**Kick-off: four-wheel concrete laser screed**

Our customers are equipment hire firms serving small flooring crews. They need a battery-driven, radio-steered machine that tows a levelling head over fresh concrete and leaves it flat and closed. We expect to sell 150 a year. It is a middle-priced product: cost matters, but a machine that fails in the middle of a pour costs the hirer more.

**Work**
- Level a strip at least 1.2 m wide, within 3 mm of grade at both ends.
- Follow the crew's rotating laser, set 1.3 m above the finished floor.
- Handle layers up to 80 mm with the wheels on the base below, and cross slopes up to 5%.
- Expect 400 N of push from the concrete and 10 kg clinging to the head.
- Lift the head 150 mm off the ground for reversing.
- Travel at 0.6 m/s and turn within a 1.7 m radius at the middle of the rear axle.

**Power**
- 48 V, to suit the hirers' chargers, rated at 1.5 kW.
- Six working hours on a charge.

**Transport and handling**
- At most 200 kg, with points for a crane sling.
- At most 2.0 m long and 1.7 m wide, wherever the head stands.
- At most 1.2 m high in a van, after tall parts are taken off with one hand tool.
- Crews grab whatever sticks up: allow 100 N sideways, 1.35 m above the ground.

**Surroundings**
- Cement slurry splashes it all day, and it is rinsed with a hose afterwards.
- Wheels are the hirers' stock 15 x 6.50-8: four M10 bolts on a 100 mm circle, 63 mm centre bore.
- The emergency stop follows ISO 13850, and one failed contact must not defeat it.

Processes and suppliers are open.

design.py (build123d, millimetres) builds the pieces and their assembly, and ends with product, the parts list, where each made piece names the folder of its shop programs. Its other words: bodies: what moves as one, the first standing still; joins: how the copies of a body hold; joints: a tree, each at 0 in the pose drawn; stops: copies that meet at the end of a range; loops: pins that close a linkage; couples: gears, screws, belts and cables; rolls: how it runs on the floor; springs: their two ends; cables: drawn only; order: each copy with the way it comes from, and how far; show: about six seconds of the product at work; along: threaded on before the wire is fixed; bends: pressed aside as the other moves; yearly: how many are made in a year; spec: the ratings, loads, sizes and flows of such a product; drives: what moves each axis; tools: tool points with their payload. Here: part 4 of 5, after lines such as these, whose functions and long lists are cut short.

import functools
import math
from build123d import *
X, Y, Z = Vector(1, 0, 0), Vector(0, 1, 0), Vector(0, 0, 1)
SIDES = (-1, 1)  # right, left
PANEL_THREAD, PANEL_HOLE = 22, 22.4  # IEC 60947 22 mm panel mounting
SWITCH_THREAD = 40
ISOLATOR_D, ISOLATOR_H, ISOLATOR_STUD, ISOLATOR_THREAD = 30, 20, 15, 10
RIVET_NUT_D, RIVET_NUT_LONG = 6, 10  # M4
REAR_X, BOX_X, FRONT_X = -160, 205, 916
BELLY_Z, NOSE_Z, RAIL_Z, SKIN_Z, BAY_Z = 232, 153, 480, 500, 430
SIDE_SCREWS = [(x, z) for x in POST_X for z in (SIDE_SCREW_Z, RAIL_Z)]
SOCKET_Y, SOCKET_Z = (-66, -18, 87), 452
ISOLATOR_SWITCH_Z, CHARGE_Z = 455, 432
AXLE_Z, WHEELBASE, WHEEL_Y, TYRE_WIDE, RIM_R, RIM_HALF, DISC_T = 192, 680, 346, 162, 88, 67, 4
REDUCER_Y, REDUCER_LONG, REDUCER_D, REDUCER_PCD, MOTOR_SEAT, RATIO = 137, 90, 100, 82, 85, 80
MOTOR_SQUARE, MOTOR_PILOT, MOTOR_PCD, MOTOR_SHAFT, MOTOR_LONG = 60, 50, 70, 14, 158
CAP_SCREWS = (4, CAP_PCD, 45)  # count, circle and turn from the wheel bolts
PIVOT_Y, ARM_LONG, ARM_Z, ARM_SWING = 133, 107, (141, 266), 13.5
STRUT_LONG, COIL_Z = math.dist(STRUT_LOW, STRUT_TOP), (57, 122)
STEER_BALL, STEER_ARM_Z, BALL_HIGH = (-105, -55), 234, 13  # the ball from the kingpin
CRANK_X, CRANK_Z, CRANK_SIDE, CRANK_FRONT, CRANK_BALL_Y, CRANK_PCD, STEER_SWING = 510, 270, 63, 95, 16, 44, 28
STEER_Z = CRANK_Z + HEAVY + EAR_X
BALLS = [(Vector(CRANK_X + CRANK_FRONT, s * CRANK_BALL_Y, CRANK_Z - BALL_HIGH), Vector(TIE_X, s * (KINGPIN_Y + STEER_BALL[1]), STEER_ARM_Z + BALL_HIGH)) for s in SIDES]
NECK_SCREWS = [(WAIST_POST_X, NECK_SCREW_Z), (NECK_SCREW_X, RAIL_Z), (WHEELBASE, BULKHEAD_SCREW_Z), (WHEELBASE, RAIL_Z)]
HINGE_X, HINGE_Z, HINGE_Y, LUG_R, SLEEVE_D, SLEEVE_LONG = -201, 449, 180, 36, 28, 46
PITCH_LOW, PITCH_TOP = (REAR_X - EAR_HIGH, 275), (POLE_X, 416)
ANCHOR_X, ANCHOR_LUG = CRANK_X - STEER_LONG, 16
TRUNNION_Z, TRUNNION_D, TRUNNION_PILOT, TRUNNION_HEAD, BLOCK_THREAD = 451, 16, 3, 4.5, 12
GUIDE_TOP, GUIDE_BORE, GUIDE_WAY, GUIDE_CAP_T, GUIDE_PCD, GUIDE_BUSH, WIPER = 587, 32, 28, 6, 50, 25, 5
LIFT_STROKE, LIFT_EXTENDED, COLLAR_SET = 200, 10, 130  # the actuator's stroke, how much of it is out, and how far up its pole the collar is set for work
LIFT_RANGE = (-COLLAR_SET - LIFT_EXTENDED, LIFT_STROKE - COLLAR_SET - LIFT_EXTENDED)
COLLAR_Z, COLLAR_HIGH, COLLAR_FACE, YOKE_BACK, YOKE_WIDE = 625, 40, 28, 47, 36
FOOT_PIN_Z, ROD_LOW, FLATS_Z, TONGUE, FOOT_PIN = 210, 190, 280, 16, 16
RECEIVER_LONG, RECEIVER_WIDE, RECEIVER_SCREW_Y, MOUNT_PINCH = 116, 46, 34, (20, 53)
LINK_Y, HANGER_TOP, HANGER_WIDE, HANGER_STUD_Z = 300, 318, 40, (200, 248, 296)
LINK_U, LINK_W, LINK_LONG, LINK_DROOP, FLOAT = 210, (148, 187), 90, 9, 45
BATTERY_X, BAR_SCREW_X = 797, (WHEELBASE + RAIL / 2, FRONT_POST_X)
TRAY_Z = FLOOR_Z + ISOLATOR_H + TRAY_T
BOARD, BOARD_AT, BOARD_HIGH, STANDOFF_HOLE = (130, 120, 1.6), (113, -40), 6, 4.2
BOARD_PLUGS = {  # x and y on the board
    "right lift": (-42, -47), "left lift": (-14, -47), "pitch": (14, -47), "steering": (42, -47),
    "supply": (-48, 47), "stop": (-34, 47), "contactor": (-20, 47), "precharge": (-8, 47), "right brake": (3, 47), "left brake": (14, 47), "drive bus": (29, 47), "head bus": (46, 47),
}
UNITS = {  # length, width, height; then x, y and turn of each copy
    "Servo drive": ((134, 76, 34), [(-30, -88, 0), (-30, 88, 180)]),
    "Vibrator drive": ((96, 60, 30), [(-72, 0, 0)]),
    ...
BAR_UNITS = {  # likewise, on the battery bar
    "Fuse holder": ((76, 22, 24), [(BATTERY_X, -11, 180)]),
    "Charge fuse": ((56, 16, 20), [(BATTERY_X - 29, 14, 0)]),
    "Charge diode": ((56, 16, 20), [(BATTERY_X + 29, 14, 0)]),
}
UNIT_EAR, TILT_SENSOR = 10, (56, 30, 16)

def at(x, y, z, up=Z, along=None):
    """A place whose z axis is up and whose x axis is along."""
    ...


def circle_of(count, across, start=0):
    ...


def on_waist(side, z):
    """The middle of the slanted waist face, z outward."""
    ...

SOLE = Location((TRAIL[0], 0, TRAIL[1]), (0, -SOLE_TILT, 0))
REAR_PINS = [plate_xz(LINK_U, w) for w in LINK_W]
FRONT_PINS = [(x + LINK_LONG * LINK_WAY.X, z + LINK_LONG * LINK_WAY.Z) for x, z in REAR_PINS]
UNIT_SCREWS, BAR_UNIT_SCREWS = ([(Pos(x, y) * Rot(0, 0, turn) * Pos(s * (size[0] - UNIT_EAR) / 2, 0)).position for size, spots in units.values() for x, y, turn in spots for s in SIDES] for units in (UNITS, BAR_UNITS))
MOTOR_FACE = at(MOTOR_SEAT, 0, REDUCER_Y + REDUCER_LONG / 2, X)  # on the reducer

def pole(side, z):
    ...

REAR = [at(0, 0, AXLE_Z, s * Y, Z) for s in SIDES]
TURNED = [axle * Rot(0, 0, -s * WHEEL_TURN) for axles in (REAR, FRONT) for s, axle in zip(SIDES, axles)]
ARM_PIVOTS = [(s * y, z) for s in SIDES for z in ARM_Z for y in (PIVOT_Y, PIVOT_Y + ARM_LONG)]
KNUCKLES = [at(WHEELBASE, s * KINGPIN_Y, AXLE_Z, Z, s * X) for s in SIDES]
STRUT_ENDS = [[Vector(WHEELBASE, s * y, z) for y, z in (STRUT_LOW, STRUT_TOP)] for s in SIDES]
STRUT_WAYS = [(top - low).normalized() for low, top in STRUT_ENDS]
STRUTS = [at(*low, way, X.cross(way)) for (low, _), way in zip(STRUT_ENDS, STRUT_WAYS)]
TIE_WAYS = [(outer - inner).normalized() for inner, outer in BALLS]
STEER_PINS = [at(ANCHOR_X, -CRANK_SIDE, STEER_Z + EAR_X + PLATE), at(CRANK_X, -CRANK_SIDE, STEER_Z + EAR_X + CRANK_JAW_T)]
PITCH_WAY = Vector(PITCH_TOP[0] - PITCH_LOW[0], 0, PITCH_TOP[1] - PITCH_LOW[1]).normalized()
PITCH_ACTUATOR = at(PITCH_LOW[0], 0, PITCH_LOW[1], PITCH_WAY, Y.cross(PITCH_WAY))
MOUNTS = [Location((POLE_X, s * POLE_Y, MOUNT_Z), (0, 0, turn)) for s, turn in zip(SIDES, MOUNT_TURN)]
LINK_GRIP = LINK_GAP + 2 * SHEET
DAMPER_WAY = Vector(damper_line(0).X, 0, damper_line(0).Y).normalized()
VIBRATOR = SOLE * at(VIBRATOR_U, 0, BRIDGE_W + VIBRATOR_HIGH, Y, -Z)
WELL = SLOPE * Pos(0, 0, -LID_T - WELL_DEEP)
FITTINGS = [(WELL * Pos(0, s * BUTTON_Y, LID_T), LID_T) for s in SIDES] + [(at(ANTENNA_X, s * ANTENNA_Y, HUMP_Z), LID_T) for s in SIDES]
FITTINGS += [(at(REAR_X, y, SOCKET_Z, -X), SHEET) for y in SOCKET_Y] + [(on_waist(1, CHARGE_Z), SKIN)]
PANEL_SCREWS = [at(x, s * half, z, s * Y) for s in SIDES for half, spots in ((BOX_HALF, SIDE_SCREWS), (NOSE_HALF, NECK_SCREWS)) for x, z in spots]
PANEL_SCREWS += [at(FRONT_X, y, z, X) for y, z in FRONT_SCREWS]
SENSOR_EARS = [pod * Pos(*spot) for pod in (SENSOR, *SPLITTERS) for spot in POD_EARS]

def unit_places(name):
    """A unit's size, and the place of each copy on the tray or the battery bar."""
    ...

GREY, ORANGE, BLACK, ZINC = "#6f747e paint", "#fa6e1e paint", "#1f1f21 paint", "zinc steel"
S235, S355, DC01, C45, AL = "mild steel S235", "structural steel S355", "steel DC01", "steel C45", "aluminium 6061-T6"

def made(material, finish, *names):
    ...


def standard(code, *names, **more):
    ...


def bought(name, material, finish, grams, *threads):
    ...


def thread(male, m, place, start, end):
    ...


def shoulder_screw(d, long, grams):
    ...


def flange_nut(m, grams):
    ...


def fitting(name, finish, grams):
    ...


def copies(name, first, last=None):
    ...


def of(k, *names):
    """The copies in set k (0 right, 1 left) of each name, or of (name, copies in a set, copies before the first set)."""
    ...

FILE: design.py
def joined(how, firsts, seconds):
    return [[a, b, how] for a in ([firsts] if isinstance(firsts, str) else firsts) for b in ([seconds] if isinstance(seconds, str) else seconds)]


def put(names, *moves):
    """A step of the order; the moves lead from the place outward."""
    names = [names] if isinstance(names, str) else names
    if len(moves) == 1:
        return {"put": names, "from": list(moves[0].normalized()), "travel": moves[0].length}
    return {"put": names, **({"path": [list(move) for move in moves]} if moves else {})}


def group(name, *steps):
    return {"group": name, "steps": list(steps)}


def joint(name, kind, on, moves, where, axis, span=None, **more):
    return {"name": name, "type": kind, "on": on, "moves": moves, "at": list(where), "axis": list(axis), **({"range": list(span)} if span else {}), **more}


def loop(a, b, where, axis, **more):
    return {"between": [a, b], "at": list(where), "axis": list(axis), **more}


def way_of(place):
    return Plane(place).z_dir


WHEEL = "wheel 15 x 6.50-8, smooth tyre on a steel rim, 4 x 100"
REDUCER = "right-angle hypoid reducer 80:1, 130 N m, hollow shaft 25"
MOTOR = "brushless servo motor 48 V 400 W 1.27 N m 3000 rpm, 60 flange, with 24 V brake and encoder"
STRUT = "coil-over strut 150 mm, 33 mm stroke between rubber end stops, 30 N/mm with helper spring"
PITCHER = "linear actuator 24 V 60 W 2500 N 7 mm/s, 60 stroke, ball screw with load-holding brake, potentiometer and limit switches"
STEERER = "linear actuator 24 V 100 W 1500 N 20 mm/s, 60 stroke, ball screw with load-holding brake, potentiometer and limit switches"
LIFTER = "linear actuator 24 V 75 W 1000 N 35 mm/s, 200 stroke, ball screw with load-holding brake, Hall encoder and limit switches"
DAMPER = "hydraulic damper 101 mm, 30 mm stroke, bushed eyes 10"
BALL_JOINT = "DIN 71802 angle ball joint CS 13, M8, sealed"
SHAKER = "brushless vibration motor 48 V 100 W 3600 rpm 0.5 kN, IP65"

pieces = {
    **made(S235, GREY, "Floor", "Nose floor", "Rear wall", "Axle plate", "Side rail", "Cross rail", "Post", "Nose rail", "Bulkhead post", "Front post", "Nose tie", "Arm post", "Post cap", "Ear", "Hinge pad", "Hinge lug", "Eye boss", "Wall gusset", "Steering bed", "Anchor post", "Anchor lug", "Steering stop", "Splash wall"),
    **made(S235, GREY, "Nose side", "Right waist panel", "Left waist panel", "Waist ledge", "Side panel", "Neck panel", "Front panel", "Arm bar", "Arm web", "Crank", "Crank jaw", "Crank hub", "Battery bar"),
    **made(S355, GREY, "Upright", "Knuckle", "Steering arm"),
    **made(S355, BLACK, "Blade", "Foot pin"),
    **made(DC01, ORANGE, "Lid top", "Right skirt", "Left skirt", "Switch well"),
    **made(S235, BLACK, "Carrier beam", "Beam pad", "Carrier arm", "Hinge sleeve", "Arm gusset", "Gusset", "Box end", "Swivel cheek", "Fixed cheek", "Rod lug"),
    **made(S235, BLACK, "Blade rib", "Blade end", "Blade gusset", "Blade beam", "Beam end", "Foot plate", "Hanger", "Bracket back", "Bracket cheek"),
    **made(S235, BLACK, "Plate arm foot", "Plate arm cheek", "Sole", "Rear rib", "Front rib", "Plate end", "Cross web", "Saddle", "Vibrator bridge"),
    **made(C45, BLACK, "Rear hub", "Front hub"),
    **made(C45, "blackened steel", "Rear axle", "Spindle", "Rear inner spacer", "Rear outer spacer", "Front inner spacer", "Front outer spacer"),
    **made(C45, ZINC, "Tie rod", "Crank post", "Hinge pin"),
    **made("stainless steel 304", "stainless steel", "Seal sleeve", "Mast", "Mast spigot", "Link sleeve", "Block shim", "Bridge shim"),
    **made("hardened shaft steel", "chrome", "Guide rod"),
    **made("phosphor bronze", "bronze", "Trunnion", "Thrust washer"),
    **made("rubber EPDM", "black rubber", "Window curtain", "Notch flap"),
    **made(AL, "aluminium", "Axle housing", "Guide block", "Guide cap", "Yoke", "Saddle spacer"),
    **made(AL, "#262628 anodised aluminium", "Hub cap", "Guide tube", "Collar", "Link"),
    **made("aluminium 5052-H32", "aluminium", "Electrics tray"),
    **made("ASA", "#929292 plastic", "Receiver mount"),
    **made("FR4", "green plastic", "Control board"),
    **standard("ISO7380 M4x12", "Panel screw", finish="blackened steel"), **standard("ISO4762 M4x12", "Battery bar screw", "Sensor screw"), **standard("ISO4762 M5x10", "Mast screw"),
    **standard("ISO7380 M6x16", "Block screw", "Bridge bolt", finish="blackened steel"), **standard("ISO7380 M6x25", "Saddle bolt"),
    **standard("ISO7380 M8x12", "Isolator screw", finish="blackened steel"), **standard("ISO7380 M8x16", "Blade bolt", finish="blackened steel"),
    **standard("ISO4762 M3x8", "Board screw"), **standard("ISO4762 M4x8", "Unit screw"), **standard("ISO4762 M3x16", "Top sensor screw"), **standard("ISO4762 M5x16", "Motor screw", "Receiver screw"),
    **standard("ISO4762 M5x25", "Mount screw"), **standard("ISO4762 M6x16", "Crank post screw"), **standard("ISO4762 M6x25", "Vibrator bolt"),
    **standard("ISO4762 M6x30", "Collar screw", "Yoke screw"), **standard("ISO4762 M8x30", "Housing screw"), **standard("ISO4762 M10x16", "Wheel bolt", finish="blackened steel"),
    **standard("ISO10642 M4x12", "Hub cap screw", "Guide cap screw", finish="blackened steel"), **standard("ISO10642 M8x25", "Trunnion screw", finish="blackened steel"),
    **standard("ISO4026 M6x6", "Spindle set screw"), **standard("ISO7040 M5", "Mount nut"), **standard("ISO4035 M8", "Tie rod nut"),
    **standard("ISO7040 M6", "Link pin nut", "Rib nut", "Vibrator nut"), **standard("ISO7040 M8", "Ball stud nut", "Blade nut", "Isolator nut"),
    **standard("ISO7040 M10", "Foot nut"), **standard("ISO7040 M12", "Spindle nut", "Crank nut", "Lift rod nut"), **standard("ISO7040 M16", "Axle nut", finish="blackened steel"),
    **standard("ISO7089 M10", "Foot washer"), **standard("ISO7089 M12", "Crank washer"),
    **standard("ISO7380 M6x40", "Link pin", finish="blackened steel"), **standard("CLINCH M6", "Bridge nut"), **standard("ORING 20x3", "Pivot O-ring"),
    **standard("DIN6799 12", "Hinge clip"), **standard("STANDOFF M3x10", "Standoff"),
    **standard("BEARING 6205", "Rear bearing outer", "Rear bearing inner"), **standard("BEARING 6003", "Front bearing outer", "Front bearing inner"),
    "Spindle washer": bought("ISO 7092 washer 12", C45, ZINC, 3), "Axle washer": bought("DIN 6340 thick washer 17 x 45 x 6", C45, "blackened steel", 64),
    "Rivet nut": bought("blind rivet nut M4 x 10, flush head", "cold-heading steel C10C", ZINC, 1.3, thread(False, 4, Pos(), 0, -RIVET_NUT_LONG)),
    "Mast plug": bought("ribbed tube plug 25 x 2", "HDPE", "black plastic", 2), "Mount washer": bought("ISO 7093 wide washer 5", "stainless steel 304", "stainless steel", 1.5),
    "Drain valve": bought("duckbill drain valve for a 12 mm hole", "rubber EPDM", "black rubber", 1), "Edge trim": bought("edge trim for 2 mm sheet", "rubber EPDM", "black rubber", 24),
    "Bearing circlip": {**bought("DIN 472 circlip 52 x 2", "spring steel", "blackened steel", 10), "flexible": True},
    "Stop ring": bought("thin clamp collar 25 x 45 x 8 with its M4 screw", "stainless steel 304", "stainless steel", 65),
    "Arm pin nut": flange_nut(10, 14), "Eye pin nut": flange_nut(8, 8), "Steering pin nut": flange_nut(8, 8), "Lift pin nut": flange_nut(6, 4),
    "Battery pad": bought("self-adhesive EPDM foam pad 30 x 40 x 6", "foam", "black foam", 1),
    "Lid seal": bought("self-adhesive closed-cell EPDM foam strip 14 wide, 4 thick at the sides and 9 at the ends", "foam", "black foam", 30),
    "Arm pin": shoulder_screw(12, 70, 88), "Stub pin": shoulder_screw(12, 16, 40), "Eye pin": shoulder_screw(10, 35, 36),
    "Steering pin": shoulder_screw(10, 35, 36), "Lift pin": shoulder_screw(8, 35, 21),
    "Eye bolt": bought("DIN 580 eye bolt M10", "stainless steel 304", "chrome", 110, thread(True, 10, Pos(), 0, -17)),
    "Panel nut": bought("panel nut M22 x 1.5", "brass C360", "nickel", 8, thread(False, PANEL_THREAD, Pos(), 0, 4)),
    "Reducer key": bought("DIN 6885 A key 8 x 7 x 63", C45, "steel", 27), "Hub key": bought("DIN 6885 A key 8 x 7 x 32", C45, "steel", 13),
    "Pivot bush": bought("flanged sintered bronze bush 12 x 16 x 10", "sintered bronze", "bronze", 8),
    "Pivot seal": bought("lip seal 12 x 16 x 3", "rubber NBR", "black rubber", 0.6),
    "Foot bush": bought("flanged wrapped bronze bush 12 x 14 x 17", "phosphor bronze", "bronze", 7),
    "Link bush": bought("flanged polymer plain bearing bush 10 x 12 x 5", "PA6-GF30", "#3a3a3a plastic", 0.5),
    "Hinge bush": bought("flanged sintered bronze bush 16 x 20 x 16", "sintered bronze", "bronze", 17),
    "Guide bush": bought("sintered bronze bush 25 x 32 x 25", "sintered bronze", "bronze", 53),
    "Wiper": bought("rod wiper seal 25 x 32 x 5", "rubber NBR", "black rubber", 3),
    "Rear seal": bought("radial shaft lip seal 32 x 47 x 7", "rubber NBR", "black rubber", 12),
    "Front seal": bought("radial shaft lip seal 22 x 35 x 7", "rubber NBR", "black rubber", 7),
    "Isolator": bought("rubber-metal isolator 30 x 20, M8 stud and M8 hole", "rubber NR", "#a8a8a8 rubber", 38, thread(True, 8, Pos(), 0, -ISOLATOR_STUD), thread(False, 8, Pos(), ISOLATOR_H, ISOLATOR_H - ISOLATOR_THREAD)),
    "Rim": bought(WHEEL, DC01, "#2a2a2c paint", 1900), "Tyre": bought(WHEEL, "rubber NR", "#232323 rubber", 3000),
    "Reducer": bought(REDUCER, "aluminium A380", "aluminium", 2100, *(thread(False, 8, Pos(*spot, REDUCER_Y + REDUCER_LONG), 0, -16) for spot in circle_of(4, REDUCER_PCD, 45)), *(thread(False, 5, MOTOR_FACE * Pos(*spot), 0, -12) for spot in circle_of(4, MOTOR_PCD, 45))),
    "Reducer output": bought(REDUCER, "case-hardening steel 16MnCr5", "steel", 900), "Reducer input": bought(REDUCER, "case-hardening steel 16MnCr5", "steel", 140),
    "Motor": bought(MOTOR, AL, "black paint", 1350), "Motor rotor": bought(MOTOR, C45, "steel", 450),
    "Strut body": bought(STRUT, C45, "#9a9da2 paint", 220), "Strut rod": bought(STRUT, C45, GREY, 150), "Strut spring": bought(STRUT, "spring steel", "#2b2b2b paint", 130), "Helper spring": bought(STRUT, "spring steel", "#2b2b2b paint", 28),
    "Pitch actuator": bought(PITCHER, "aluminium A380", "#101010 paint", 1700), "Pitch rod": bought(PITCHER, "stainless steel 304", "blackened steel", 300),
    "Steering actuator": bought(STEERER, "aluminium A380", "#101010 paint", 1700), "Steering rod": bought(STEERER, "stainless steel 304", "stainless steel", 300),
    "Lift actuator": bought(LIFTER, "aluminium 6063-T6", "aluminium", 1200), "Lift rod": bought(LIFTER, "stainless steel 304", "stainless steel", 300, thread(True, 12, Pos(), 0, 33)),
    "Damper body": bought(DAMPER, C45, "blackened steel", 40), "Damper rod": bought(DAMPER, C45, "chrome", 21),
    "Ball stud": bought(BALL_JOINT, C45, ZINC, 20, thread(True, 8, Pos(), -BALL_HIGH, -BALL_HIGH - 19)), "Ball socket": bought(BALL_JOINT, C45, ZINC, 33, thread(False, 8, at(30, 0, 0, X), 0, -16)),
    "Vibrator": bought(SHAKER, "aluminium A380", "#e8641e paint", 1200), "Vibrator rotor": bought(SHAKER, C45, "steel", 650), "Vibrator cap": bought(SHAKER, "aluminium 5052-H32", "#e6e6e6 paint", 40),
    "Receiver": bought("laser receiver sensor 24 V 2 W, 190 mm window, CAN", "PC", "#c3161c plastic", 650, *(thread(False, 5, Pos(0, s * RECEIVER_SCREW_Y), 0, 12) for s in SIDES)),
    "Stop button": fitting("emergency stop button 22 mm, 40 mm head, 2 NC, 24 V 6 A", "#e01010 plastic", 60),
    "Key switch": fitting("key switch 22 mm, 48 V 15 A", "chrome", 60),
    "Dome antenna": fitting("GNSS dome antenna, M22 stud", "white plastic", 110), "Radio antenna": fitting("433 MHz puck antenna, M22 stud", "#2a2a2a plastic", 50),
    "Head socket": fitting("bulkhead socket and plug, 16 poles, 10 A, IP67, its insert set to one of three keyings", "black plastic", 55),
    "Charge socket": fitting("charge socket 54.6 V 20 A with flap", "#6f747e plastic", 70),
    "Main switch": bought("rotary battery isolator switch 48 V 100 A", "PA6-GF30", "#6d7076 plastic", 160, thread(True, SWITCH_THREAD, Pos(), 0, -12)),
    "Main switch nut": bought("panel nut M40 x 1.5", "brass C360", "nickel", 24, thread(False, SWITCH_THREAD, Pos(), 0, 5)),
    "Battery": bought("lithium battery pack 48 V 40 Ah, 60 A, with BMS protection, thermistor and two handles", DC01, "#27467a paint", 16000),
    "Servo drive": bought("servo drive 48 V 15 A, 30 A peak, CAN, safe torque off", AL, "black paint", 380), "Vibrator drive": bought("brushless motor drive 48 V 5 A, CAN, safe torque off", AL, "black paint", 200),
    "Radio receiver": bought("radio control and GNSS receiver 433 MHz 24 V 2 W, 200 m, CAN", "ABS", "yellow plastic", 90), "Converter": bought("DC-DC converter 48 V to 24 V 20 A 480 W", AL, "aluminium", 330),
    "Fuse holder": bought("fuse holder with MIDI fuse 58 V 40 A", "PA6-GF30", "black plastic", 50), "Contactor": bought("DC contactor 48 V 100 A, coil 24 V 5 W, with mirror contact", "PA6-GF30", "black plastic", 300),
    "Branch fuse": bought("fuse holder with blade fuse 58 V 10 A", "PA6-GF30", "black plastic", 20), "Tilt sensor": bought("two-axis tilt sensor 24 V 1 W, CAN, IP67", AL, "black paint", 60),
    "Charge fuse": bought("fuse holder with blade fuse 58 V 20 A", "PA6-GF30", "black plastic", 20), "Charge diode": bought("ideal diode module 60 V 30 A", "PA6-GF30", "black plastic", 25),
    "Precharge relay": bought("precharge relay 60 V 2 A with 47 ohm resistor, coil 24 V 1 W", "PA6-GF30", "black plastic", 60),
    "Safety relay": bought("two-channel emergency stop relay 24 V 3 W, 2 prompt contacts and 2 delayed by a fixed 1 s", "PA6-GF30", "black plastic", 250),
    "Top sensor": bought("flat inductive proximity sensor 24 V 0.3 W, range 2 mm, flush, PNP, normally closed, IP67", "PBT-GF30", "black plastic", 8),
    "Splitter": bought("moulded cable splitter, 16 poles, 10 A, IP67", "PA6-GF30", "black plastic", 30),
}

bodies = {"chassis": ["Floor-1"]}
joints, loops, couples, stops, springs, drives, bends = [], [], [], [], [], [], []
NUT_SEATS = [seat for k in (0, 1) for seat in of(2 * k, "Post") + of(k, "Side rail") + of(2 * k + 1, "Post") + of(k, "Side rail", ("Post", 1, 4), "Nose rail", "Bulkhead post", "Nose rail")]
NUT_SEATS += [*copies("Front post", 1, 2), *copies("Nose tie", 1, 3)]
SIDE_NUTS, BODY_NUTS = len(SIDE_SCREWS + NECK_SCREWS), len(NUT_SEATS)
NUT_SEATS += ["Carrier beam-1"] * len(SENSOR_EARS)

# Welds are MIG fillets, ground flush under the panels; the lid's are TIG. The slots in the tie-rod curtains vent the body.
# Screws in tapped holes are set with threadlocker, and the body's open seams are closed with sealer; neither is drawn
joins = [
    *joined("weld", "Floor-1", ["Rear wall-1", "Nose floor-1", "Steering bed-1", "Right waist panel-1", "Left waist panel-1", *copies("Axle plate", 1, 2), *copies("Post", 1, 6), *copies("Bulkhead post", 1, 2)]),
    *joined("weld", "Steering bed-1", ["Anchor post-1", *copies("Steering stop", 1, 2)]), *joined("weld", "Anchor post-1", ["Post cap-5", *copies("Anchor lug", 1, 2)]),
    *joined("weld", ["Floor-1", "Rear wall-1"], copies("Wall gusset", 1, 2)), *joined("weld", "Splash wall-1", ["Floor-1", "Post-2", "Post-4"]),
    ["Splash wall-1", "Edge trim-1", "glue"], ["Drain valve-1", "Floor-1", "snap"], ["Drain valve-2", "Nose floor-1", "snap"],
    *([seat, f"Rivet nut-{n}", "crimp"] for n, seat in enumerate(NUT_SEATS, 1)),  # each is upset behind the tube's wall
    *joined("weld", "Nose floor-1", [*copies("Bulkhead post", 1, 2), *copies("Front post", 1, 2), *copies("Nose side", 1, 2)]),
    *joined("weld", "Rear wall-1", ["Post-1", "Post-3", "Cross rail-1", *copies("Hinge pad", 1, 2), *copies("Ear", 9, 10)]),
    *joined("weld", copies("Front post", 1, 2), ["Nose tie-1", "Nose tie-3"]), *joined("weld", copies("Bulkhead post", 1, 2), "Nose tie-2"),
    *joined("weld", copies("Side rail", 1, 2), copies("Cross rail", 1, 2)), *joined("weld", "Cross rail-2", copies("Nose rail", 1, 2)),
    *joined("weld", "Lid top-1", ["Right skirt-1", "Left skirt-1", "Switch well-1"]), *joined("glue", "Lid seal-1", ["Lid top-1", "Right skirt-1", "Left skirt-1"]),
    *joined("weld", ["Crank-1", "Crank jaw-1"], "Crank hub-1"), *joined("press", "Crank hub-1", copies("Hinge bush", 1, 2)),
    *joined("weld", "Carrier beam-1", ["Beam pad-1", *copies("Carrier arm", 1, 2), *copies("Arm gusset", 1, 4), *copies("Gusset", 1, 4), *copies("Box end", 1, 2), *copies("Rod lug", 1, 2)]),
    *joined("weld", "Box end-1", copies("Swivel cheek", 1, 2)), *joined("weld", "Box end-2", copies("Fixed cheek", 1, 2)),
    *joined("weld", "Blade-1", [*copies("Blade rib", 1, 3), *copies("Blade end", 1, 2), *copies("Blade gusset", 1, 4)]),
    *joined("weld", "Blade beam-1", [*copies("Beam end", 1, 2), *copies("Foot plate", 1, 2), *copies("Foot pin", 1, 2), *copies("Hanger", 1, 2)]),
    *joined("weld", ["Sole-1", *copies("Plate end", 1, 2)], ["Rear rib-1", "Front rib-1"]), *joined("weld", "Sole-1", copies("Plate end", 1, 2)),
    *joined("weld", ["Sole-1", "Rear rib-1", "Front rib-1"], copies("Cross web", 1, 2)), *joined("press", "Rear rib-1", of(0, ("Bridge nut", 5))), *joined("press", "Front rib-1", of(1, ("Bridge nut", 5))),
    *joined("press", "Electrics tray-1", copies("Standoff", 1, 4)),
    *joined("glue", "Floor-1", copies("Notch flap", 1, 2)), *joined("glue", "Battery bar-1", copies("Battery pad", 1, 2)),
]

PIVOT = ("Pivot bush", "Pivot seal", "Pivot O-ring")

for k, (s, side) in enumerate(zip(SIDES, ("right", "left"))):
    wheel, rotor, front, knuckle, upright, tie = (f"{side} {name}" for name in ("rear wheel", "motor rotor", "front wheel", "knuckle", "upright", "tie rod"))
    lower, upper, strut, piston = (f"{side} {name}" for name in ("lower arm", "upper arm", "strut", "strut rod"))
    low_link, top_link, damper, plunger, mast, collar = (f"{side} {name}" for name in ("lower link", "upper link", "damper", "damper rod", "mast", "collar"))
    bodies[wheel] = of(k, "Rear axle", "Reducer output", "Reducer key", "Hub key", ("Rear bearing inner", 2), "Rear inner spacer", "Seal sleeve", "Rear hub", "Axle washer", "Axle nut", "Rim", "Tyre", ("Wheel bolt", 4))
    bodies[rotor] = of(k, "Motor rotor", "Reducer input")
    bodies[lower] = of(2 * k, "Arm web", ("Arm bar", 2), *((name, 4) for name in PIVOT))
    bodies[upper] = of(2 * k + 1, "Arm web", ("Arm bar", 2), *((name, 4) for name in PIVOT)) + of(k, ("Ear", 2, 4)) + of(2 * k, "Eye pin", "Eye pin nut")
    bodies[upright] = of(k, "Upright", *((name, 2, 16) for name in PIVOT)) + of(4 * k + 1, "Arm pin", "Arm pin nut") + of(4 * k + 3, "Arm pin", "Arm pin nut")
    bodies[knuckle] = of(k, "Knuckle", "Steering arm", "Spindle", "Spindle set screw", ("Stub pin", 2), ("Front bearing inner", 2), "Front inner spacer", "Spindle washer", "Spindle nut") + of(2 * k + 1, "Ball stud", "Ball stud nut")
    bodies[front] = of(k, "Front hub", ("Front bearing outer", 2), "Front outer spacer", "Front seal", "Hub cap", ("Hub cap screw", CAP_SCREWS[0])) + of(k + 2, "Rim", "Tyre", ("Wheel bolt", 4))
    bodies[strut], bodies[piston] = of(k, "Strut body", "Strut spring", "Helper spring"), of(k, "Strut rod")
    bodies[tie] = of(k, "Tie rod", ("Ball socket", 2), ("Tie rod nut", 2))
    bodies[mast] = of(k, "Guide rod", "Foot bush", "Stop ring", "Mast", "Mast spigot", "Mast screw", "Mast plug", "Receiver mount", "Mount screw", ("Mount washer", 2), "Mount nut", "Receiver", ("Receiver screw", 2))
    bodies[collar] = of(k, "Collar", ("Collar screw", 2), "Yoke", ("Yoke screw", 2), "Lift rod", "Lift rod nut")
    bodies[low_link], bodies[top_link] = (of(2 * k + j, "Link", ("Link bush", 4)) for j in (0, 1))
    bodies[damper], bodies[plunger] = of(k, "Damper body"), of(k, "Damper rod")
    pivots = [Vector(WHEELBASE, y, z) for y, z in ARM_PIVOTS[4 * k:4 * k + 4]]
    pins = [Vector(x, s * LINK_Y, z) for x, z in FRONT_PINS + REAR_PINS]
    joints += [
        joint(wheel, "hinge", "chassis", wheel, (0, s * WHEEL_Y, AXLE_Z), Y),
        joint(rotor, "hinge", "chassis", rotor, (REAR[k] * MOTOR_FACE).position, Z),
        joint(f"{side} suspension", "hinge", "chassis", lower, pivots[0], s * X, (-ARM_SWING, ARM_SWING)),
        joint(upper, "hinge", "chassis", upper, pivots[2], s * X),
        joint(upright, "hinge", lower, upright, pivots[1], s * X),
        joint(f"{side} kingpin", "hinge", upright, knuckle, KNUCKLES[k].position, Z),
        joint(front, "hinge", knuckle, front, (WHEELBASE, s * WHEEL_Y, AXLE_Z), Y),
        joint(strut, "hinge", upper, strut, STRUT_ENDS[k][0], X),
        joint(f"{side} strut stroke", "slide", strut, piston, STRUT_ENDS[k][1], STRUT_WAYS[k]),
        joint(tie, "ball", "crank", tie, BALLS[k][0], TIE_WAYS[k]),
        joint(collar, "slide", mast, collar, pole(s, COLLAR_Z).position, Z, (-LIFT_EXTENDED, COLLAR_SET), holds_by=of(k, "Collar", "Guide rod")),
        joint(low_link, "hinge", "blade", low_link, pins[0], Y),
        joint("plate float" if k == 0 else top_link, "hinge", "blade", top_link, pins[1], Y, (0, FLOAT) if k == 0 else None, **({"holds_by": "load", "after": {"head pitch": 0}} if k == 0 else {})),  # the concrete lifts the plate, while the pitch stands still
        joint(damper, "hinge", "plate", damper, pins[2], Y),
        joint(f"{side} damper stroke", "slide", damper, plunger, pins[1], DAMPER_WAY),
    ]
    loops += [loop(upper, upright, pivots[3], X), loop(piston, "chassis", STRUT_ENDS[k][1], X), loop(tie, knuckle, BALLS[k][1], Z, type="ball"), loop(low_link, "plate", pins[2], Y), loop(plunger, "blade", pins[1], Y)]
    couples.append({"follows": rotor, "drive": wheel, "ratio": s * RATIO, "between": of(k, "Reducer input", "Reducer output"), "unit": True})
    stops += [{"joint": f"{side} suspension", "at": d * ARM_SWING, "between": of(k, "Strut rod", "Strut body")} for d in SIDES]
    stops += [{"joint": collar, "at": -LIFT_EXTENDED, "between": of(k, "Lift rod", "Lift actuator")}, {"joint": collar, "at": COLLAR_SET, "between": of(k, "Collar", "Mast screw")}]
    stops += [{"joint": f"{side} lift", "at": LIFT_RANGE[1], "between": of(k, "Stop ring", "Guide block")}, {"joint": "steering", "at": s * STEER_SWING, "between": ["Crank-1", *of(k, "Steering stop")]}]
    bends += [of(k, "Window curtain", "Tie rod"), of(k, "Notch flap", "Tie rod")]
    springs.append({"copy": of(k, "Strut spring")[0], "from": [strut, list((STRUTS[k] * Pos(0, 0, COIL_Z[0])).position)], "to": [piston, list((STRUTS[k] * Pos(0, 0, COIL_Z[1])).position)]})
    drives += [  # 1.27 N m x 80 x 0.85 at each wheel; its peak is the reducer's
        {"joint": wheel, "by": of(k, "Motor", "Motor rotor"), "rated": 85, "peak": 130, "speed": 225, "brake": True},
        {"joint": f"{side} lift", "by": of(k, "Lift actuator", "Lift rod"), "rated": 1000, "peak": 1100, "speed": 35, "brake": True},  # 35 W at the rod for 75 W drawn
    ]
    joins += [
        *joined("weld", of(k, "Axle plate"), of(k, ("Post", 2))),
        *joined("weld", of(k, "Side rail"), of(k, ("Post", 2), "Eye boss")), *joined("weld", of(k, "Nose rail"), of(k, ("Post", 1, 4), "Bulkhead post", ("Eye boss", 1, 2))),
        *joined("weld", of(k, "Bulkhead post"), of(k, "Arm post", ("Ear", 2), "Nose side")), *joined("weld", of(k, "Front post"), of(k, "Nose side")),
        *joined("weld", of(k, "Arm post"), of(k, ("Post cap", 2))), *joined("weld", of(k, "Hinge pad"), of(k, ("Hinge lug", 2))),
        *joined("weld", f"{side.title()} waist panel-1", of(2 * k + 1, "Post") + of(k, "Side rail", "Nose rail", "Waist ledge")),
        *joined("press", of(k, "Axle housing"), of(k, ("Rear bearing outer", 2), "Rear seal")), *joined("press", of(k, "Front hub"), of(k, ("Front bearing outer", 2), "Front seal")),
        *(join for arm in (2 * k, 2 * k + 1) for join in joined("weld", of(arm, "Arm web"), of(arm, ("Arm bar", 2)))), *joined("weld", of(2 * k + 1, "Arm web"), of(k, ("Ear", 2, 4))),
        *([f"Arm bar-{2 * arm + 2 - j % 2}", f"{name}-{4 * arm + j + 1}", "press"] for name in PIVOT[:2] for arm in (2 * k, 2 * k + 1) for j in range(4)),
        *(join for link in (2 * k, 2 * k + 1) for join in joined("press", of(link, "Link"), of(link, ("Link bush", 4)))),
        *joined("press", of(k, "Upright"), of(k, ("Pivot bush", 2, 16), ("Pivot seal", 2, 16))), *joined("weld", of(k, "Knuckle"), of(k, "Steering arm")), *joined("press", of(k, "Knuckle"), of(k, "Spindle")),
        *joined("weld", of(k, "Carrier arm"), of(k, "Hinge sleeve", ("Arm gusset", 2))), *joined("weld", of(k, "Box end"), of(k, ("Gusset", 2))), *joined("press", of(k, "Hinge sleeve"), of(k, ("Hinge bush", 2, 2))),
        *joined("glue", of(k, "Guide tube"), of(k, "Guide block")), *joined("press", of(k, "Guide tube"), of(k, ("Guide bush", 2), ("Wiper", 2))), *joined("press", of(k, "Guide rod"), of(k, "Foot bush")),
        *joined("clamp", of(k, "Receiver mount"), of(k, "Mast")), *joined("clamp", of(k, "Stop ring"), of(k, "Guide rod")),
        *joined("press", of(k, "Mast"), of(k, "Mast plug")), *joined("glue", of(k, "Mast"), of(k, "Mast spigot")),
        *joined("glue", of(k, "Neck panel"), of(k, "Window curtain")), *joined("weld", of(k, "Foot plate"), of(k, "Foot pin")),
        *joined("weld", of(k, "Blade end"), of(k, ("Blade gusset", 2))), *joined("weld", of(k, "Hanger"), of(k, ("Gusset", 2, 4))),
        *joined("weld", of(k, "Bracket back"), of(k, ("Bracket cheek", 2))), *joined("weld", of(k, "Plate arm foot"), of(k, ("Plate arm cheek", 2))),
    ]

GUIDE = ("Guide block", "Guide tube", ("Guide bush", 2), ("Wiper", 2), "Guide cap", ("Guide cap screw", 4), "Top sensor", ("Top sensor screw", 2), "Lift actuator", "Lift pin", "Lift pin nut")
CARRIER = ("Carrier arm", "Hinge sleeve", ("Hinge bush", 2, 2), ("Arm gusset", 2), ("Gusset", 2), "Box end", "Rod lug", "Swivel cheek", "Fixed cheek", ("Block screw", 4), ("Sensor screw", 4), ("Rivet nut", 4, BODY_NUTS))
BLADE = ("Blade end", ("Blade gusset", 2), "Beam end", "Foot plate", "Foot pin", "Thrust washer", "Foot washer", "Foot nut", "Hanger", ("Gusset", 2, 4), ("Blade bolt", 2), ("Blade nut", 2), ("Isolator", 3), ("Isolator screw", 3), "Bracket back", ("Bracket cheek", 2))
TRAY = ("Plate end", "Cross web", "Saddle", ("Saddle spacer", 4), ("Saddle bolt", 4), ("Bridge bolt", 5), ("Bridge nut", 5), ("Rib nut", 4), "Vibrator cap", ("Vibrator bolt", 2), ("Vibrator nut", 2), ("Isolator", 2, 6), ("Isolator screw", 2, 6), ("Isolator nut", 2), "Plate arm foot", ("Plate arm cheek", 2))
LINK_PIN = (("Link pin", 2), ("Link sleeve", 2), ("Link pin nut", 2))
bodies |= {
    "crank": ["Crank-1", "Crank jaw-1", "Crank hub-1", *copies("Hinge bush", 1, 2), *of(1, "Steering pin", "Steering pin nut"), *of(0, "Ball stud", "Ball stud nut"), *of(2, "Ball stud", "Ball stud nut")],
    "steering actuator": ["Steering actuator-1"], "steering rod": ["Steering rod-1"],
    "carrier": ["Carrier beam-1", "Beam pad-1", "Block shim-1", "Tilt sensor-1", *copies("Splitter", 1, 3), *of(0, *CARRIER), *of(1, *CARRIER, *GUIDE), *of(5, "Eye pin", "Eye pin nut")],
    "pitch actuator": ["Pitch actuator-1"], "pitch rod": ["Pitch rod-1"],
    "right guide": of(0, *GUIDE, ("Trunnion", 2), ("Trunnion screw", 2)),
    "blade": ["Blade-1", "Blade beam-1", *copies("Blade rib", 1, 3), *of(0, *BLADE, *LINK_PIN), *of(1, *BLADE), *of(2, *LINK_PIN)],
    "plate": ["Sole-1", "Rear rib-1", "Front rib-1", "Vibrator bridge-1", "Bridge shim-1", "Vibrator-1", *of(0, *TRAY), *of(1, *TRAY, *LINK_PIN), *of(3, *LINK_PIN)],
    "vibrator rotor": ["Vibrator rotor-1"],
}

# The collars are the coarse depth setting, made by hand with the head stood on blocks. As drawn, the blade's edge reaches down to 108 above the wheels' floor; with the collars up against their screws, to 22 below it.
# At any setting the lifts end with the edge at 178: the top sensors stop and zero them, and the stop rings meet the guide blocks 12 mm before the blade would reach the pitch actuator.
# The underside clears concrete up to 115 above the wheels' floor; in thicker slabs the wheels run on the top mesh.
# Setting the plate down lowers the nose by 6 mm, half a degree. With 2 degrees of pitch the plate then rides with 1.5 degrees of attack, and has 20 mm of its float left.
# While the plate is carried, 195 N m at the rear axle would lift the nose, 160 with concrete on the head: the servo drives are then limited to 70 N m a wheel, and start forward at 0.5 m/s2 at most. They always change speed by 1 m/s2 at most.
joints += [
    joint("steering", "hinge", "chassis", "crank", (CRANK_X, 0, CRANK_Z), Z, (-STEER_SWING, STEER_SWING)),
    joint("steering actuator", "hinge", "chassis", "steering actuator", (ANCHOR_X, -CRANK_SIDE, STEER_Z), Z),
    joint("steering stroke", "slide", "steering actuator", "steering rod", (CRANK_X, -CRANK_SIDE, STEER_Z), X),
    joint("head pitch", "hinge", "chassis", "carrier", (HINGE_X, 0, HINGE_Z), Y, (-5, 15)),
    joint("pitch actuator", "hinge", "chassis", "pitch actuator", PITCH_ACTUATOR.position, Y),
    joint("pitch stroke", "slide", "pitch actuator", "pitch rod", (PITCH_TOP[0], 0, PITCH_TOP[1]), PITCH_WAY),
    joint("left lift", "slide", "carrier", "left mast", pole(1, GUIDE_TOP).position, Z, LIFT_RANGE, after={"left collar": COLLAR_SET}),
    joint("guide swivel", "hinge", "carrier", "right guide", pole(-1, TRUNNION_Z).position, X),
    joint("right lift", "slide", "right guide", "right mast", pole(-1, GUIDE_TOP).position, Z, LIFT_RANGE, after={"right collar": COLLAR_SET}),
    joint("cross slope", "hinge", "left mast", "blade", pole(1, FOOT_PIN_Z).position, X),
    joint("plate pin", "hinge", "right upper link", "plate", (REAR_PINS[1][0], -LINK_Y, REAR_PINS[1][1]), Y),
    joint("vibrator", "hinge", "plate", "vibrator rotor", VIBRATOR.position, Y),
]
loops += [
    loop("steering rod", "crank", (CRANK_X, -CRANK_SIDE, STEER_Z), Z), loop("pitch rod", "carrier", (PITCH_TOP[0], 0, PITCH_TOP[1]), Y),
    loop("right mast", "blade", pole(-1, FOOT_PIN_Z).position, X), loop("left upper link", "plate", (REAR_PINS[1][0], LINK_Y, REAR_PINS[1][1]), Y),
]
stops += [{"joint": "plate float", "at": angle, "between": ["Damper rod-1", "Damper body-1"]} for angle in (0, FLOAT)]
# Each actuator has a wrap-spring brake, which holds whenever its motor doesn't drive. The steering actuator's limit switches open 1 mm before the crank meets a stop.
drives += [  # 1500 N on a crank arm of 56 mm at lock, 63 when straight; 2500 N on a lever of 117 mm at least, 134 when level
    {"joint": "steering", "by": ["Steering actuator-1", "Steering rod-1"], "rated": 83, "peak": 94, "speed": 18, "brake": True},
    {"joint": "head pitch", "by": ["Pitch actuator-1", "Pitch rod-1"], "rated": 290, "peak": 335, "speed": 3, "brake": True},
    {"joint": "vibrator", "by": ["Vibrator-1", "Vibrator rotor-1"], "rated": 0.26, "peak": 0.5, "speed": 21600},
]

UP, DOWN, AHEAD, BACK = Z * 450, Z * -450, X * 450, X * -450
PLATE_UP, PLATE_AHEAD = way_of(SOLE), Plane(SOLE).x_dir


def both(steps):
    """The steps of the right side, then those of the left; steps takes the side's number and its outward way."""
    return [step for k, s in enumerate(SIDES) for step in steps(k, s * Y)]


def pinned(name, number, way, long):
    """A shoulder screw from one side, and its nut from the other."""
    return [put(f"{name}-{number}", way * (long + 25)), put(f"{name} nut-{number}", way * -25)]


def arm_steps(arm):
    bushes, seals, cords = (of(arm, (name, 4)) for name in PIVOT)
    ears = [put(of(arm // 2, ("Ear", 2, 4)), UP)] if arm % 2 else []
    bars = of(arm, ("Arm bar", 2))
    pivots = [step for j, d in enumerate(SIDES) for step in (put(bushes[j::2], X * d * -16, DOWN), put(cords[j::2], X * d * -16, DOWN), put(seals[j::2], X * d * 30))]
    return group(f"arm {arm + 1}", put(of(arm, "Arm web")), put(bars[0], AHEAD), put(bars[1], BACK), *ears, *pivots)


def rear_drive_steps(k, out):
    bearings = [of(2 * k + j, "Rear bearing outer", "Rear bearing inner") for j in (0, 1)]
    return [
        group(f"gearmotor {k + 1}", put(of(k, "Reducer", "Reducer output", "Reducer input")), put(of(k, "Motor", "Motor rotor"), UP), put(of(k, ("Motor screw", 4)), UP)),
        put(f"@gearmotor {k + 1}", out * -24, UP),
        group(f"axle unit {k + 1}", put(of(k, "Axle housing")), put(bearings[1], out * -120), put(of(k, "Rear outer spacer"), out * -120), put(of(k, "Rear inner spacer"), out * -120), put(bearings[0], out * -120),
              put(of(k, "Bearing circlip"), out * -60), put(of(k, "Rear seal"), out * 40), put(of(k, "Rear axle"), out * -200), put(of(k, "Seal sleeve"), out * 120), put(of(k, "Reducer key"), Plane(TURNED[k]).x_dir * 80), put(of(k, "Hub key"), Plane(TURNED[k]).x_dir * 80)),
        put(f"@axle unit {k + 1}", out * 200), put(of(k, ("Housing screw", 4)), out * 200),
        put(of(k, ("Rivet nut", SIDE_NUTS)), out * 200), put(of(k, "Side panel"), out * 20, UP), put(of(k, "Neck panel"), out * 200), put(of(k, ("Panel screw", SIDE_NUTS)), out * 200),
        put(of(k, "Rear hub"), out * 120), put(of(k, "Axle washer"), out * 60), put(of(k, "Axle nut"), out * 60),
    ]


def front_corner_steps(k, out):
    bearings = [of(2 * k + j, "Front bearing outer", "Front bearing inner") for j in (0, 1)]
    bushes, seals, cords = (of(k, (name, 2, 16)) for name in PIVOT)
    kingpins, sockets, nuts = (of(k, (name, 2)) for name in ("Stub pin", "Ball socket", "Tie rod nut"))
    studs, way = of(k, ("Ball stud", 2)), TIE_WAYS[k]
    return [
        arm_steps(2 * k), arm_steps(2 * k + 1),
        group(f"knuckle {k + 1}", put(of(k, "Knuckle")), put(of(k, "Steering arm"), BACK), put(of(k, "Spindle"), out * 80), put(of(k, "Spindle set screw"), Plane(KNUCKLES[k]).x_dir * 40)),
        group(f"upright {k + 1}", put(of(k, "Upright")), put(bushes[0], Z * 20, out * 80), put(bushes[1], Z * -20, out * 80), put(cords[0], Z * 20, out * 80), put(cords[1], Z * -20, out * 80),
              put(seals[0], Z * -80), put(seals[1], Z * 80), put(f"@knuckle {k + 1}", out * 80), put(kingpins[0], Z * -80), put(kingpins[1], Z * 80)),
        put(f"@arm {2 * k + 1}", out * 200), *pinned("Arm pin", 4 * k + 1, -X, 70), put(f"@arm {2 * k + 2}", out * 200), *pinned("Arm pin", 4 * k + 3, -X, 70),
        put(f"@upright {k + 1}", out * 200), *pinned("Arm pin", 4 * k + 2, -X, 70), *pinned("Arm pin", 4 * k + 4, -X, 70),
        put(of(k, "Strut body", "Strut rod", "Strut spring", "Helper spring"), out * 300 + Z * 100), *pinned("Eye pin", 2 * k + 1, -X, 35), *pinned("Eye pin", 2 * k + 2, -X, 35),
        group(f"tie rod {k + 1}", put(of(k, "Tie rod")), put(nuts[0], way * -60), put(nuts[1], way * 60), put([sockets[0], studs[0]], way * -60), put([sockets[1], studs[1]], way * 60)),
        put(of(k, "Notch flap"), out * -25, UP), put(f"@tie rod {k + 1}", Z * 21, out * 350), put(of(2 * k + 1, "Ball stud nut"), Z * -200), put(of(k, "Window curtain"), Z * 30, out * -40, UP),
        group(f"front hub {k + 1}", put(of(k, "Front hub")), put(of(k, "Front seal"), out * -40), put(bearings[0], out * 80), put(of(k, "Front outer spacer"), out * 80), put(of(k, "Front inner spacer"), out * 80), put(bearings[1], out * 80)),
        put(f"@front hub {k + 1}", out * 120), put(of(k, "Spindle washer"), out * 60), put(of(k, "Spindle nut"), out * 60), put(of(k, "Hub cap"), out * 60), put(of(k, ("Hub cap screw", CAP_SCREWS[0])), out * 60),
    ]


def guide_steps(k, out):
    bushes, wipers, washers, across = of(k, ("Guide bush", 2)), of(k, ("Wiper", 2)), of(k, ("Mount washer", 2)), -out
    return [
        group(f"guide {k + 1}", put(of(k, "Guide block")), put(of(k, "Guide tube"), UP), put(bushes[0], DOWN), put(wipers[0], DOWN), put(bushes[1], UP), put(wipers[1], UP), put(of(k, "Guide cap"), UP), put(of(k, ("Guide cap screw", 4)), UP),
              put(of(k, "Top sensor"), DOWN), put(of(k, ("Top sensor screw", 2)), DOWN), put(of(k, "Lift actuator", "Lift rod"), UP), *pinned("Lift pin", k + 1, -X, 35)),
        group(f"rod {k + 1}", put(of(k, "Guide rod")), put(of(k, "Foot bush"), X * -60), put(of(k, "Stop ring"), Z * 550)),
        group(f"yoke {k + 1}", put(of(k, "Collar")), put(of(k, "Yoke"), out * 100), put(of(k, ("Yoke screw", 2)), out * 100)),
        put(f"@guide {k + 1}", out * 200), put(f"@rod {k + 1}", DOWN), put(f"@yoke {k + 1}", UP), put(of(k, "Lift rod nut"), UP),
        group(f"mast {k + 1}", put(of(k, "Receiver mount")), put(washers[1], Plane(MOUNTS[k]).y_dir * 60), put(of(k, "Mount nut"), Plane(MOUNTS[k]).y_dir * 60), put(of(k, "Receiver"), UP), put(of(k, ("Receiver screw", 2)), DOWN)),
        group(f"pole {k + 1}", put(of(k, "Mast")), put(of(k, "Mast spigot"), DOWN)), put(f"@pole {k + 1}", UP), put(of(k, "Mast screw"), across * 60), put(of(k, ("Collar screw", 2)), across * 100),
        put(f"@mast {k + 1}", UP), put(washers[0], Plane(MOUNTS[k]).x_dir * -60), put(of(k, "Mount screw"), Plane(MOUNTS[k]).x_dir * -60), put(of(k, "Mast plug"), UP),
    ]


def link_steps(k, out):
    links = [group(f"link {n + 1}", put(of(n, "Link")), *(put(of(n, ("Link bush", 4))[j::2], Y * d * 30) for j, d in enumerate(SIDES))) for n in (2 * k, 2 * k + 1)]
    return [
        *links, group(f"linkage {k + 1}", put(f"@link {2 * k + 1}"), put(of(k, "Damper body", "Damper rod"), UP), put(f"@link {2 * k + 2}", UP), put(of(k, ("Link sleeve", 4)), out * 60)),
        put(f"@linkage {k + 1}", BACK), *pinned("Link pin", 4 * k + 1, out, LINK_GRIP), *pinned("Link pin", 4 * k + 2, out, LINK_GRIP),
    ]


def weld_fork(name, k, out, middle, cheek):
    cheeks = of(k, (cheek, 2))
    return group(f"{name} {k + 1}", put(of(k, middle)), put(cheeks[0], Y * -80), put(cheeks[1], Y * 80))


order = [
    put("Floor-1"), put(copies("Axle plate", 1, 2), UP), put("Steering bed-1", UP), put(copies("Steering stop", 1, 2), UP), put("Anchor post-1", UP), put("Post cap-5", UP), put(copies("Anchor lug", 1, 2), X * 60, Y * -200),
    put(copies("Post", 1, 6), UP), put("Splash wall-1", UP), put("Nose floor-1", DOWN),
    put(copies("Bulkhead post", 1, 2), UP), put(copies("Front post", 1, 2), UP), put(copies("Nose tie", 1, 3), AHEAD),
    put(copies("Side rail", 1, 2), UP), put(copies("Cross rail", 1, 2), UP), put(copies("Nose rail", 1, 2), UP), put(copies("Eye boss", 1, 4), UP),
    put(copies("Wall gusset", 1, 2), BACK), put("Rear wall-1", BACK), put(copies("Hinge pad", 1, 2), BACK), put(copies("Hinge lug", 1, 4), BACK), put(copies("Ear", 9, 10), BACK),
    *both(lambda k, out: [put(of(k, "Arm post"), out * 200), put(of(k, ("Post cap", 2)), out * 200), put(of(k, ("Ear", 2)), out * 200), put(of(k, "Nose side"), out * 200), put(f"{('Right', 'Left')[k]} waist panel-1", out * 200), put(of(k, "Waist ledge"), UP)]),
    put(copies("Drain valve", 1, 2), DOWN), put("Edge trim-1", Z * 20, X * -60, UP),
    *both(rear_drive_steps),
    *both(front_corner_steps),
    put("Crank post-1", UP), put(copies("Crank post screw", 1, 4), UP),
    group("crank", put("Crank-1"), put("Crank hub-1", UP), put("Crank jaw-1", UP), put("Hinge bush-1", DOWN), put("Hinge bush-2", UP)),
    put("@crank", UP), put("Crank washer-1", UP), put("Crank nut-1", UP), put(["Ball stud nut-1", "Ball stud nut-3"], UP),
    {**put(["Steering actuator-1", "Steering rod-1"], X * -32, UP), "turn": {"at": list(STEER_PINS[1].position), "axis": list(Z), "angle": -16}}, put(copies("Steering pin", 1, 2), UP),
    put("Steering pin nut-1", Z * -14, Y * 60, UP), put("Steering pin nut-2", Z * -14, X * 45, UP),
    put(copies("Head socket", 1, 3), BACK), put(copies("Panel nut", 5, 7), X * 60, UP),
    put("Charge socket-1", way_of(FITTINGS[7][0]) * 80), put("Panel nut-8", way_of(FITTINGS[7][0]) * -60, UP),
    put("Main switch-1", way_of(on_waist(-1, 0)) * 80), put("Main switch nut-1", way_of(on_waist(-1, 0)) * -50, X * -60, UP),
    put(copies("Isolator", 11, 14), UP), put(copies("Isolator nut", 5, 8), DOWN),
    group("electrics", put("Electrics tray-1"), put(copies("Standoff", 1, 4), DOWN), put([copy for name, (_, spots) in UNITS.items() for copy in copies(name, 1, len(spots))], UP),
          put(copies("Unit screw", 1, len(UNIT_SCREWS)), UP), put("Control board-1", UP), put(copies("Board screw", 1, 4), UP)),
    put("@electrics", UP), put(copies("Isolator screw", 11, 14), UP),
    put(copies("Rivet nut", 2 * SIDE_NUTS + 1, len(PANEL_SCREWS)), AHEAD), put(copies("Rivet nut", len(PANEL_SCREWS) + 1, BODY_NUTS), UP),
    group("battery bar", put("Battery bar-1"), put(copies("Battery pad", 1, 2), DOWN), put(of(0, *BAR_UNITS), UP), put(of(0, ("Unit screw", len(BAR_UNIT_SCREWS), len(UNIT_SCREWS))), UP)),
    put("Battery-1", UP), put("@battery bar", UP), put(copies("Battery bar screw", 1, 2), UP),
    put("Front panel-1", AHEAD), put(copies("Panel screw", 2 * SIDE_NUTS + 1, len(PANEL_SCREWS)), AHEAD),

    group("carrier", put("Carrier beam-1"), put("Beam pad-1", UP), put(copies("Carrier arm", 1, 2), AHEAD), put(copies("Arm gusset", 1, 4), AHEAD), put(copies("Rod lug", 1, 2), DOWN),
          *both(lambda k, out: [put(of(k, "Hinge sleeve"), out * 100), put(of(k, "Box end"), out * 200), put(of(k, ("Gusset", 2)), AHEAD)]),
          put(copies("Swivel cheek", 1, 2), Y * -200), put(copies("Fixed cheek", 1, 2), Y * 200), put(["Hinge bush-3", "Hinge bush-5"], Y * -40, UP), put(["Hinge bush-4", "Hinge bush-6"], Y * 40, UP),
          put(copies("Rivet nut", BODY_NUTS + 1, len(NUT_SEATS)), DOWN), put(["Tilt sensor-1", *copies("Splitter", 1, 3)], DOWN), put(copies("Sensor screw", 1, len(SENSOR_EARS)), DOWN)),
    put("@carrier", BACK), *both(lambda k, out: [put(of(k, "Hinge pin"), out * 100), put(of(k, "Hinge clip"), BACK * 0.1, UP)]),
    put(["Pitch actuator-1", "Pitch rod-1"], X * -20 + Z * -20, BACK + DOWN * 0.2), *pinned("Eye pin", 5, Y, 35), *pinned("Eye pin", 6, Y, 35),
    *both(guide_steps),
    put("Trunnion-1", X * -60), put("Trunnion screw-1", X * -60), put("Trunnion-2", X * 60), put("Trunnion screw-2", X * 60), put(copies("Block screw", 1, 4), X * -60), put("Block shim-1", DOWN), put(copies("Block screw", 5, 8), X * 60),

    *both(lambda k, out: [group(f"foot {k + 1}", put(of(k, "Foot plate")), put(of(k, "Foot pin"), AHEAD))]),
    group("beam", put("Blade beam-1"), put("@foot 1", BACK), put("@foot 2", BACK), put(copies("Hanger", 1, 2), BACK), put(copies("Gusset", 5, 8), UP), *both(lambda k, out: [put(of(k, "Beam end"), out * 100)])),
    group("blade", put("Blade-1"), put(copies("Blade rib", 1, 3), AHEAD), *both(lambda k, out: [put(of(k, "Blade end"), out * 100)]), put(copies("Blade gusset", 1, 4), AHEAD)),
    group("scraper", put("@beam"), put("@blade", AHEAD), put(copies("Blade bolt", 1, 4), AHEAD), put(copies("Blade nut", 1, 4), BACK), put(copies("Isolator", 1, 6), BACK), put(copies("Thrust washer", 1, 2), BACK),
          *both(lambda k, out: [weld_fork("bracket", k, out, "Bracket back", "Bracket cheek"), put(f"@bracket {k + 1}", BACK), put(of(k, ("Isolator screw", 3)), BACK)])),
    put("@scraper", X * 34, DOWN), put(copies("Foot washer", 1, 2), BACK), put(copies("Foot nut", 1, 2), BACK),
    *(group(f"rib {j + 1}", put(rib), put(of(j, ("Bridge nut", 5)), PLATE_AHEAD * d * -30)) for j, (rib, d) in enumerate(zip(("Rear rib-1", "Front rib-1"), SIDES))),
    group("tray", put("Sole-1"), put("@rib 1", PLATE_UP * 200), put("@rib 2", PLATE_UP * 200), put(copies("Cross web", 1, 2), PLATE_UP * 200), *both(lambda k, out: [put(of(k, "Plate end"), out * 100)])),
    group("vibrator", put("Vibrator bridge-1"), put(["Vibrator-1", "Vibrator rotor-1", *copies("Vibrator cap", 1, 2)], PLATE_UP * 200), put(copies("Vibrator bolt", 1, 4), PLATE_UP * 200), put(copies("Vibrator nut", 1, 4), PLATE_UP * -200)),
    *both(lambda k, out: [weld_fork("plate arm", k, out, "Plate arm foot", "Plate arm cheek"), group(
        f"saddle {k + 1}", put(of(k, "Saddle")), put(of(k, ("Isolator", 2, 6)), PLATE_UP * 200), put(of(k, ("Isolator nut", 2)), PLATE_UP * -200), put(f"@plate arm {k + 1}", PLATE_UP * 200), put(of(k, ("Isolator screw", 2, 6)), PLATE_UP * 200))]),
    group("plate", put("@tray"), put("@vibrator", PLATE_UP * 200), put("Bridge shim-1", Y * 240, PLATE_UP * 200), put("@saddle 1", PLATE_UP * 200), put("@saddle 2", PLATE_UP * 200),
          *(step for j, d in enumerate(SIDES) for step in (
              put(of(j, ("Saddle spacer", 4))[::2], Y * -25, PLATE_UP * 200), put(of(j, ("Saddle spacer", 4))[1::2], Y * 25, PLATE_UP * 200),
              put(of(j, ("Saddle bolt", 4), ("Bridge bolt", 5)), PLATE_AHEAD * d * 80),
              *(put(of(j, ("Rib nut", 4))[b::2], PLATE_AHEAD * d * -25, Y * way * 30, PLATE_UP * 200) for b, way in enumerate(SIDES))))),
    *both(link_steps),
    put("@plate", BACK), *both(lambda k, out: [*pinned("Link pin", 4 * k + 3, out, LINK_GRIP), *pinned("Link pin", 4 * k + 4, out, LINK_GRIP)]),

    *both(lambda k, out: [step for wheel in (k, k + 2) for step in (put(of(wheel, "Rim", "Tyre"), out * 200), put(of(wheel, ("Wheel bolt", 4)), out * 200))]),
    group("lid", put("Lid top-1"), put("Right skirt-1", DOWN), put("Left skirt-1", DOWN), put("Switch well-1", DOWN), put(["Stop button-1", "Key switch-1"], way_of(WELL) * 100), put(copies("Panel nut", 1, 2), way_of(WELL) * -60),
          put(["Radio antenna-1", "Dome antenna-1"], UP), put(copies("Panel nut", 3, 4), DOWN), put("Lid seal-1", DOWN)),
    put("@lid", UP), put(copies("Eye bolt", 1, 4), UP),
]


def tied(d, body, *corners):
    """The stations of a cable that is tied along a body from corner to corner, with bends of 4 diameters."""
    points = [Vector(p) for p in corners]
    ways = [(b - a).normalized() for a, b in zip(points, points[1:])]
    stations = [(body, points[0], ways[0])]
    for p, a, b in zip(points[1:], ways, ways[1:]):
        back = 4 * d * math.tan(math.radians(a.get_angle(b)) / 2)
        stations += [(body, p - a * back, a), (body, p + b * back, b)]
    return [*stations, (body, points[-1], ways[-1])]


def bight(body, p, way):
    """The middle of a slack loop, which isn't tied."""
    return [(body, Vector(p), way)]


def coiled(body, place, r, long, turns):
    """A coiled lead about the z axis of place, which isn't tied."""
    coil = place * Edge.make_helix(long / turns, long, r)
    return [(body, coil @ (k / turns / 6), coil % (k / turns / 6)) for k in range(6 * turns + 1)]


def lead(d, colour, *runs):
    """A cable along tied runs, (body, corner, corner, ...), bights and coils; it hangs free from one tied run to the next."""
    stations = [station for run in runs for station in (run if isinstance(run, list) else tied(d, *run))]
    return {"d": d, "finish": f"{colour} rubber", "through": [[body, list(p), list(way)] for body, p, way in stations]}


def point(place, *spot):
    return (place * Pos(*spot)).position


def level(p, z):
    return Vector(p.X, p.Y, z)


def terminal(name, along, k=0):
    """A place on a unit's terminal strip."""
    (_, wide, high), places = unit_places(name)
    return point(places[k], along, wide / 2 - 7, high + 6)


def plug(name):
    return point(at(*BOARD_AT, TRAY_Z + BOARD_HIGH + BOARD[2]), *BOARD_PLUGS[name])


def riser(d, colour, start, z, *way):
    """A cable in the body that rises from a terminal to height z and goes on from there."""
    return lead(d, colour, ("chassis", start, level(start, z), *way))


def jumper(d, colour, start, z, end):
    return riser(d, colour, start, z, level(end, z), end)


def to_socket(d, start, z, k, dy, dz):
    end = Vector(REAR_X + 20, SOCKET_Y[k] + dy, SOCKET_Z + dz)
    return riser(d, "black", start, z, level(end + X * 60, z), end + X * 15, end)


def outlet(pod, side, ahead=0):
    """Where a cable leaves the right or left end of a splitter or the tilt sensor."""
    return point(pod, side * (TILT_SENSOR[0] / 2 - UNIT_EAR), ahead, 11)


def on_sole(u, y, w):
    return point(SOLE, u, y, w)


# Rails
#   48 V, 40 Ah pack, 60 A: battery - 40 A fuse on the battery bar - main switch - contactor - two servo drives (30 A peak each) and, by a 10 A fuse, the vibrator drive (5 A). 10 mm2 cores, 4 mm2 between the drives.
#     The precharge relay fills the drives' capacitors through 47 ohm before the contactor closes. The controller reads the contactor's mirror contact, and doesn't start if it has stuck.
#   Charge, 54.6 V 15 A: socket - diode - 20 A fuse on the battery bar - pack, 2 x 2.5. The diode leaves the socket dead.
#   24 V, 20 A: main switch - 10 A fuse - key switch - converter - control board. It feeds the receivers, sensors and radio (0.3 A) through the two CAN bus plugs.
#   Stop: either of the stop button's two contacts trips the safety relay. One prompt contact cuts the board's relay, which feeds its four bridges, the other the bridges' enable. The controller reads both, and has the drives slow the wheels and the vibrator.
#   Safe 24 V: control board - the safety relay's first delayed contact - contactor and precharge coils and both wheel brakes.
#   Enable, 24 V: control board - the safety relay's second delayed contact - the three drives' safe torque off. Both delayed contacts open after 1 s, whatever the drives do.
#   5 V, 1 A, and 3.3 V: the board's regulators, for its controller and the actuators' sensors.
# Drivers and inputs
#   Wheel motors: a servo drive each, by a 4 x 1.5 power cable and an encoder cable. Their brakes (0.3 A): a board output each, by a two-core cable. CAN and enable: a six-core cable from drive to drive.
#   Lift (3.2 A), pitch (2.5 A) and steering (4.2 A) actuators: a 40 milliohm bridge each on the board, held to 8 A at starts, by a 6 x 0.75 cable that also carries the Hall encoder or potentiometer.
#   Vibrator: its drive, by a 3 x 1 cable. Laser receivers and tilt sensor: CAN, by a 4 x 0.25 cable each. Top sensors: a board input each, by a 3 x 0.14 cable.
#   Antennas: coax to the radio receiver. There is no fan.
# Plugs on the control board: only those of one pin-out are alike
#   Mini-Fit Jr: supply 2 x 2, lifts 2 x 4, pitch and steering 2 x 3, precharge and brakes 2 x 1. Micro-Fit 3.0: stop 1 x 6, contactor 2 x 2, head bus 2 x 3, drive bus 2 x 4.
# Head looms
#   Each head plug seals on one round trunk and has a keying of its own. The trunks divide in the splitters, and each branch ends in a plug at its device.
#   Right: lift, top sensor, receiver, tilt sensor. Middle: pitch, vibrator. Left: lift, top sensor, receiver.
# Cable ties, lugs and the plugs at the devices and in the lid's leads aren't drawn
POLES = [Vector(BATTERY_X - 65, s * 55, BAY_Z + 8) for s in SIDES]  # plus, minus
SWITCH, CHARGER = on_waist(-1, ISOLATOR_SWITCH_Z), FITTINGS[7][0]
FEED, STOP_BUTTON, CHARGE_IN = terminal("Contactor", 12), point(FITTINGS[0][0], 0, 0, -32), terminal("Charge diode", 8)
cables = [
    jumper(8, "red", POLES[0] + Vector(-3, -3, 4), 498, terminal("Fuse holder", 12)),
    riser(8, "red", terminal("Fuse holder", -20), 510, (640, -15, 510), (540, -46, ISOLATOR_SWITCH_Z), point(SWITCH, 112, 0, -46), point(SWITCH, 16, 0, -46)),
    riser(8, "red", FEED, 448, (240, 40, 448), (290, -135, 448), point(SWITCH, -12, 0, -46) - X * 4),
    jumper(8, "red", terminal("Contactor", -12), 376, terminal("Servo drive", -46, 1)),
    riser(8, "black", terminal("Servo drive", -36, 1), POLES[1].Z, POLES[1] - X * 9),
    jumper(9, "black", terminal("Servo drive", 46, 1), 344, terminal("Servo drive", -46)),
    jumper(5, "black", terminal("Servo drive", -34), 362, terminal("Branch fuse", -8)), jumper(5, "black", terminal("Branch fuse", 8), 328, terminal("Vibrator drive", 18)),
    jumper(4, "black", terminal("Servo drive", -14, 1), 322, terminal("Converter", -22)),
    jumper(5, "red", terminal("Contactor", 19), 390, terminal("Branch fuse", 8, 1)),
    jumper(3, "red", terminal("Contactor", 6), 342, terminal("Precharge relay", 6)), jumper(3, "red", terminal("Contactor", -19), 340, terminal("Precharge relay", 18)),
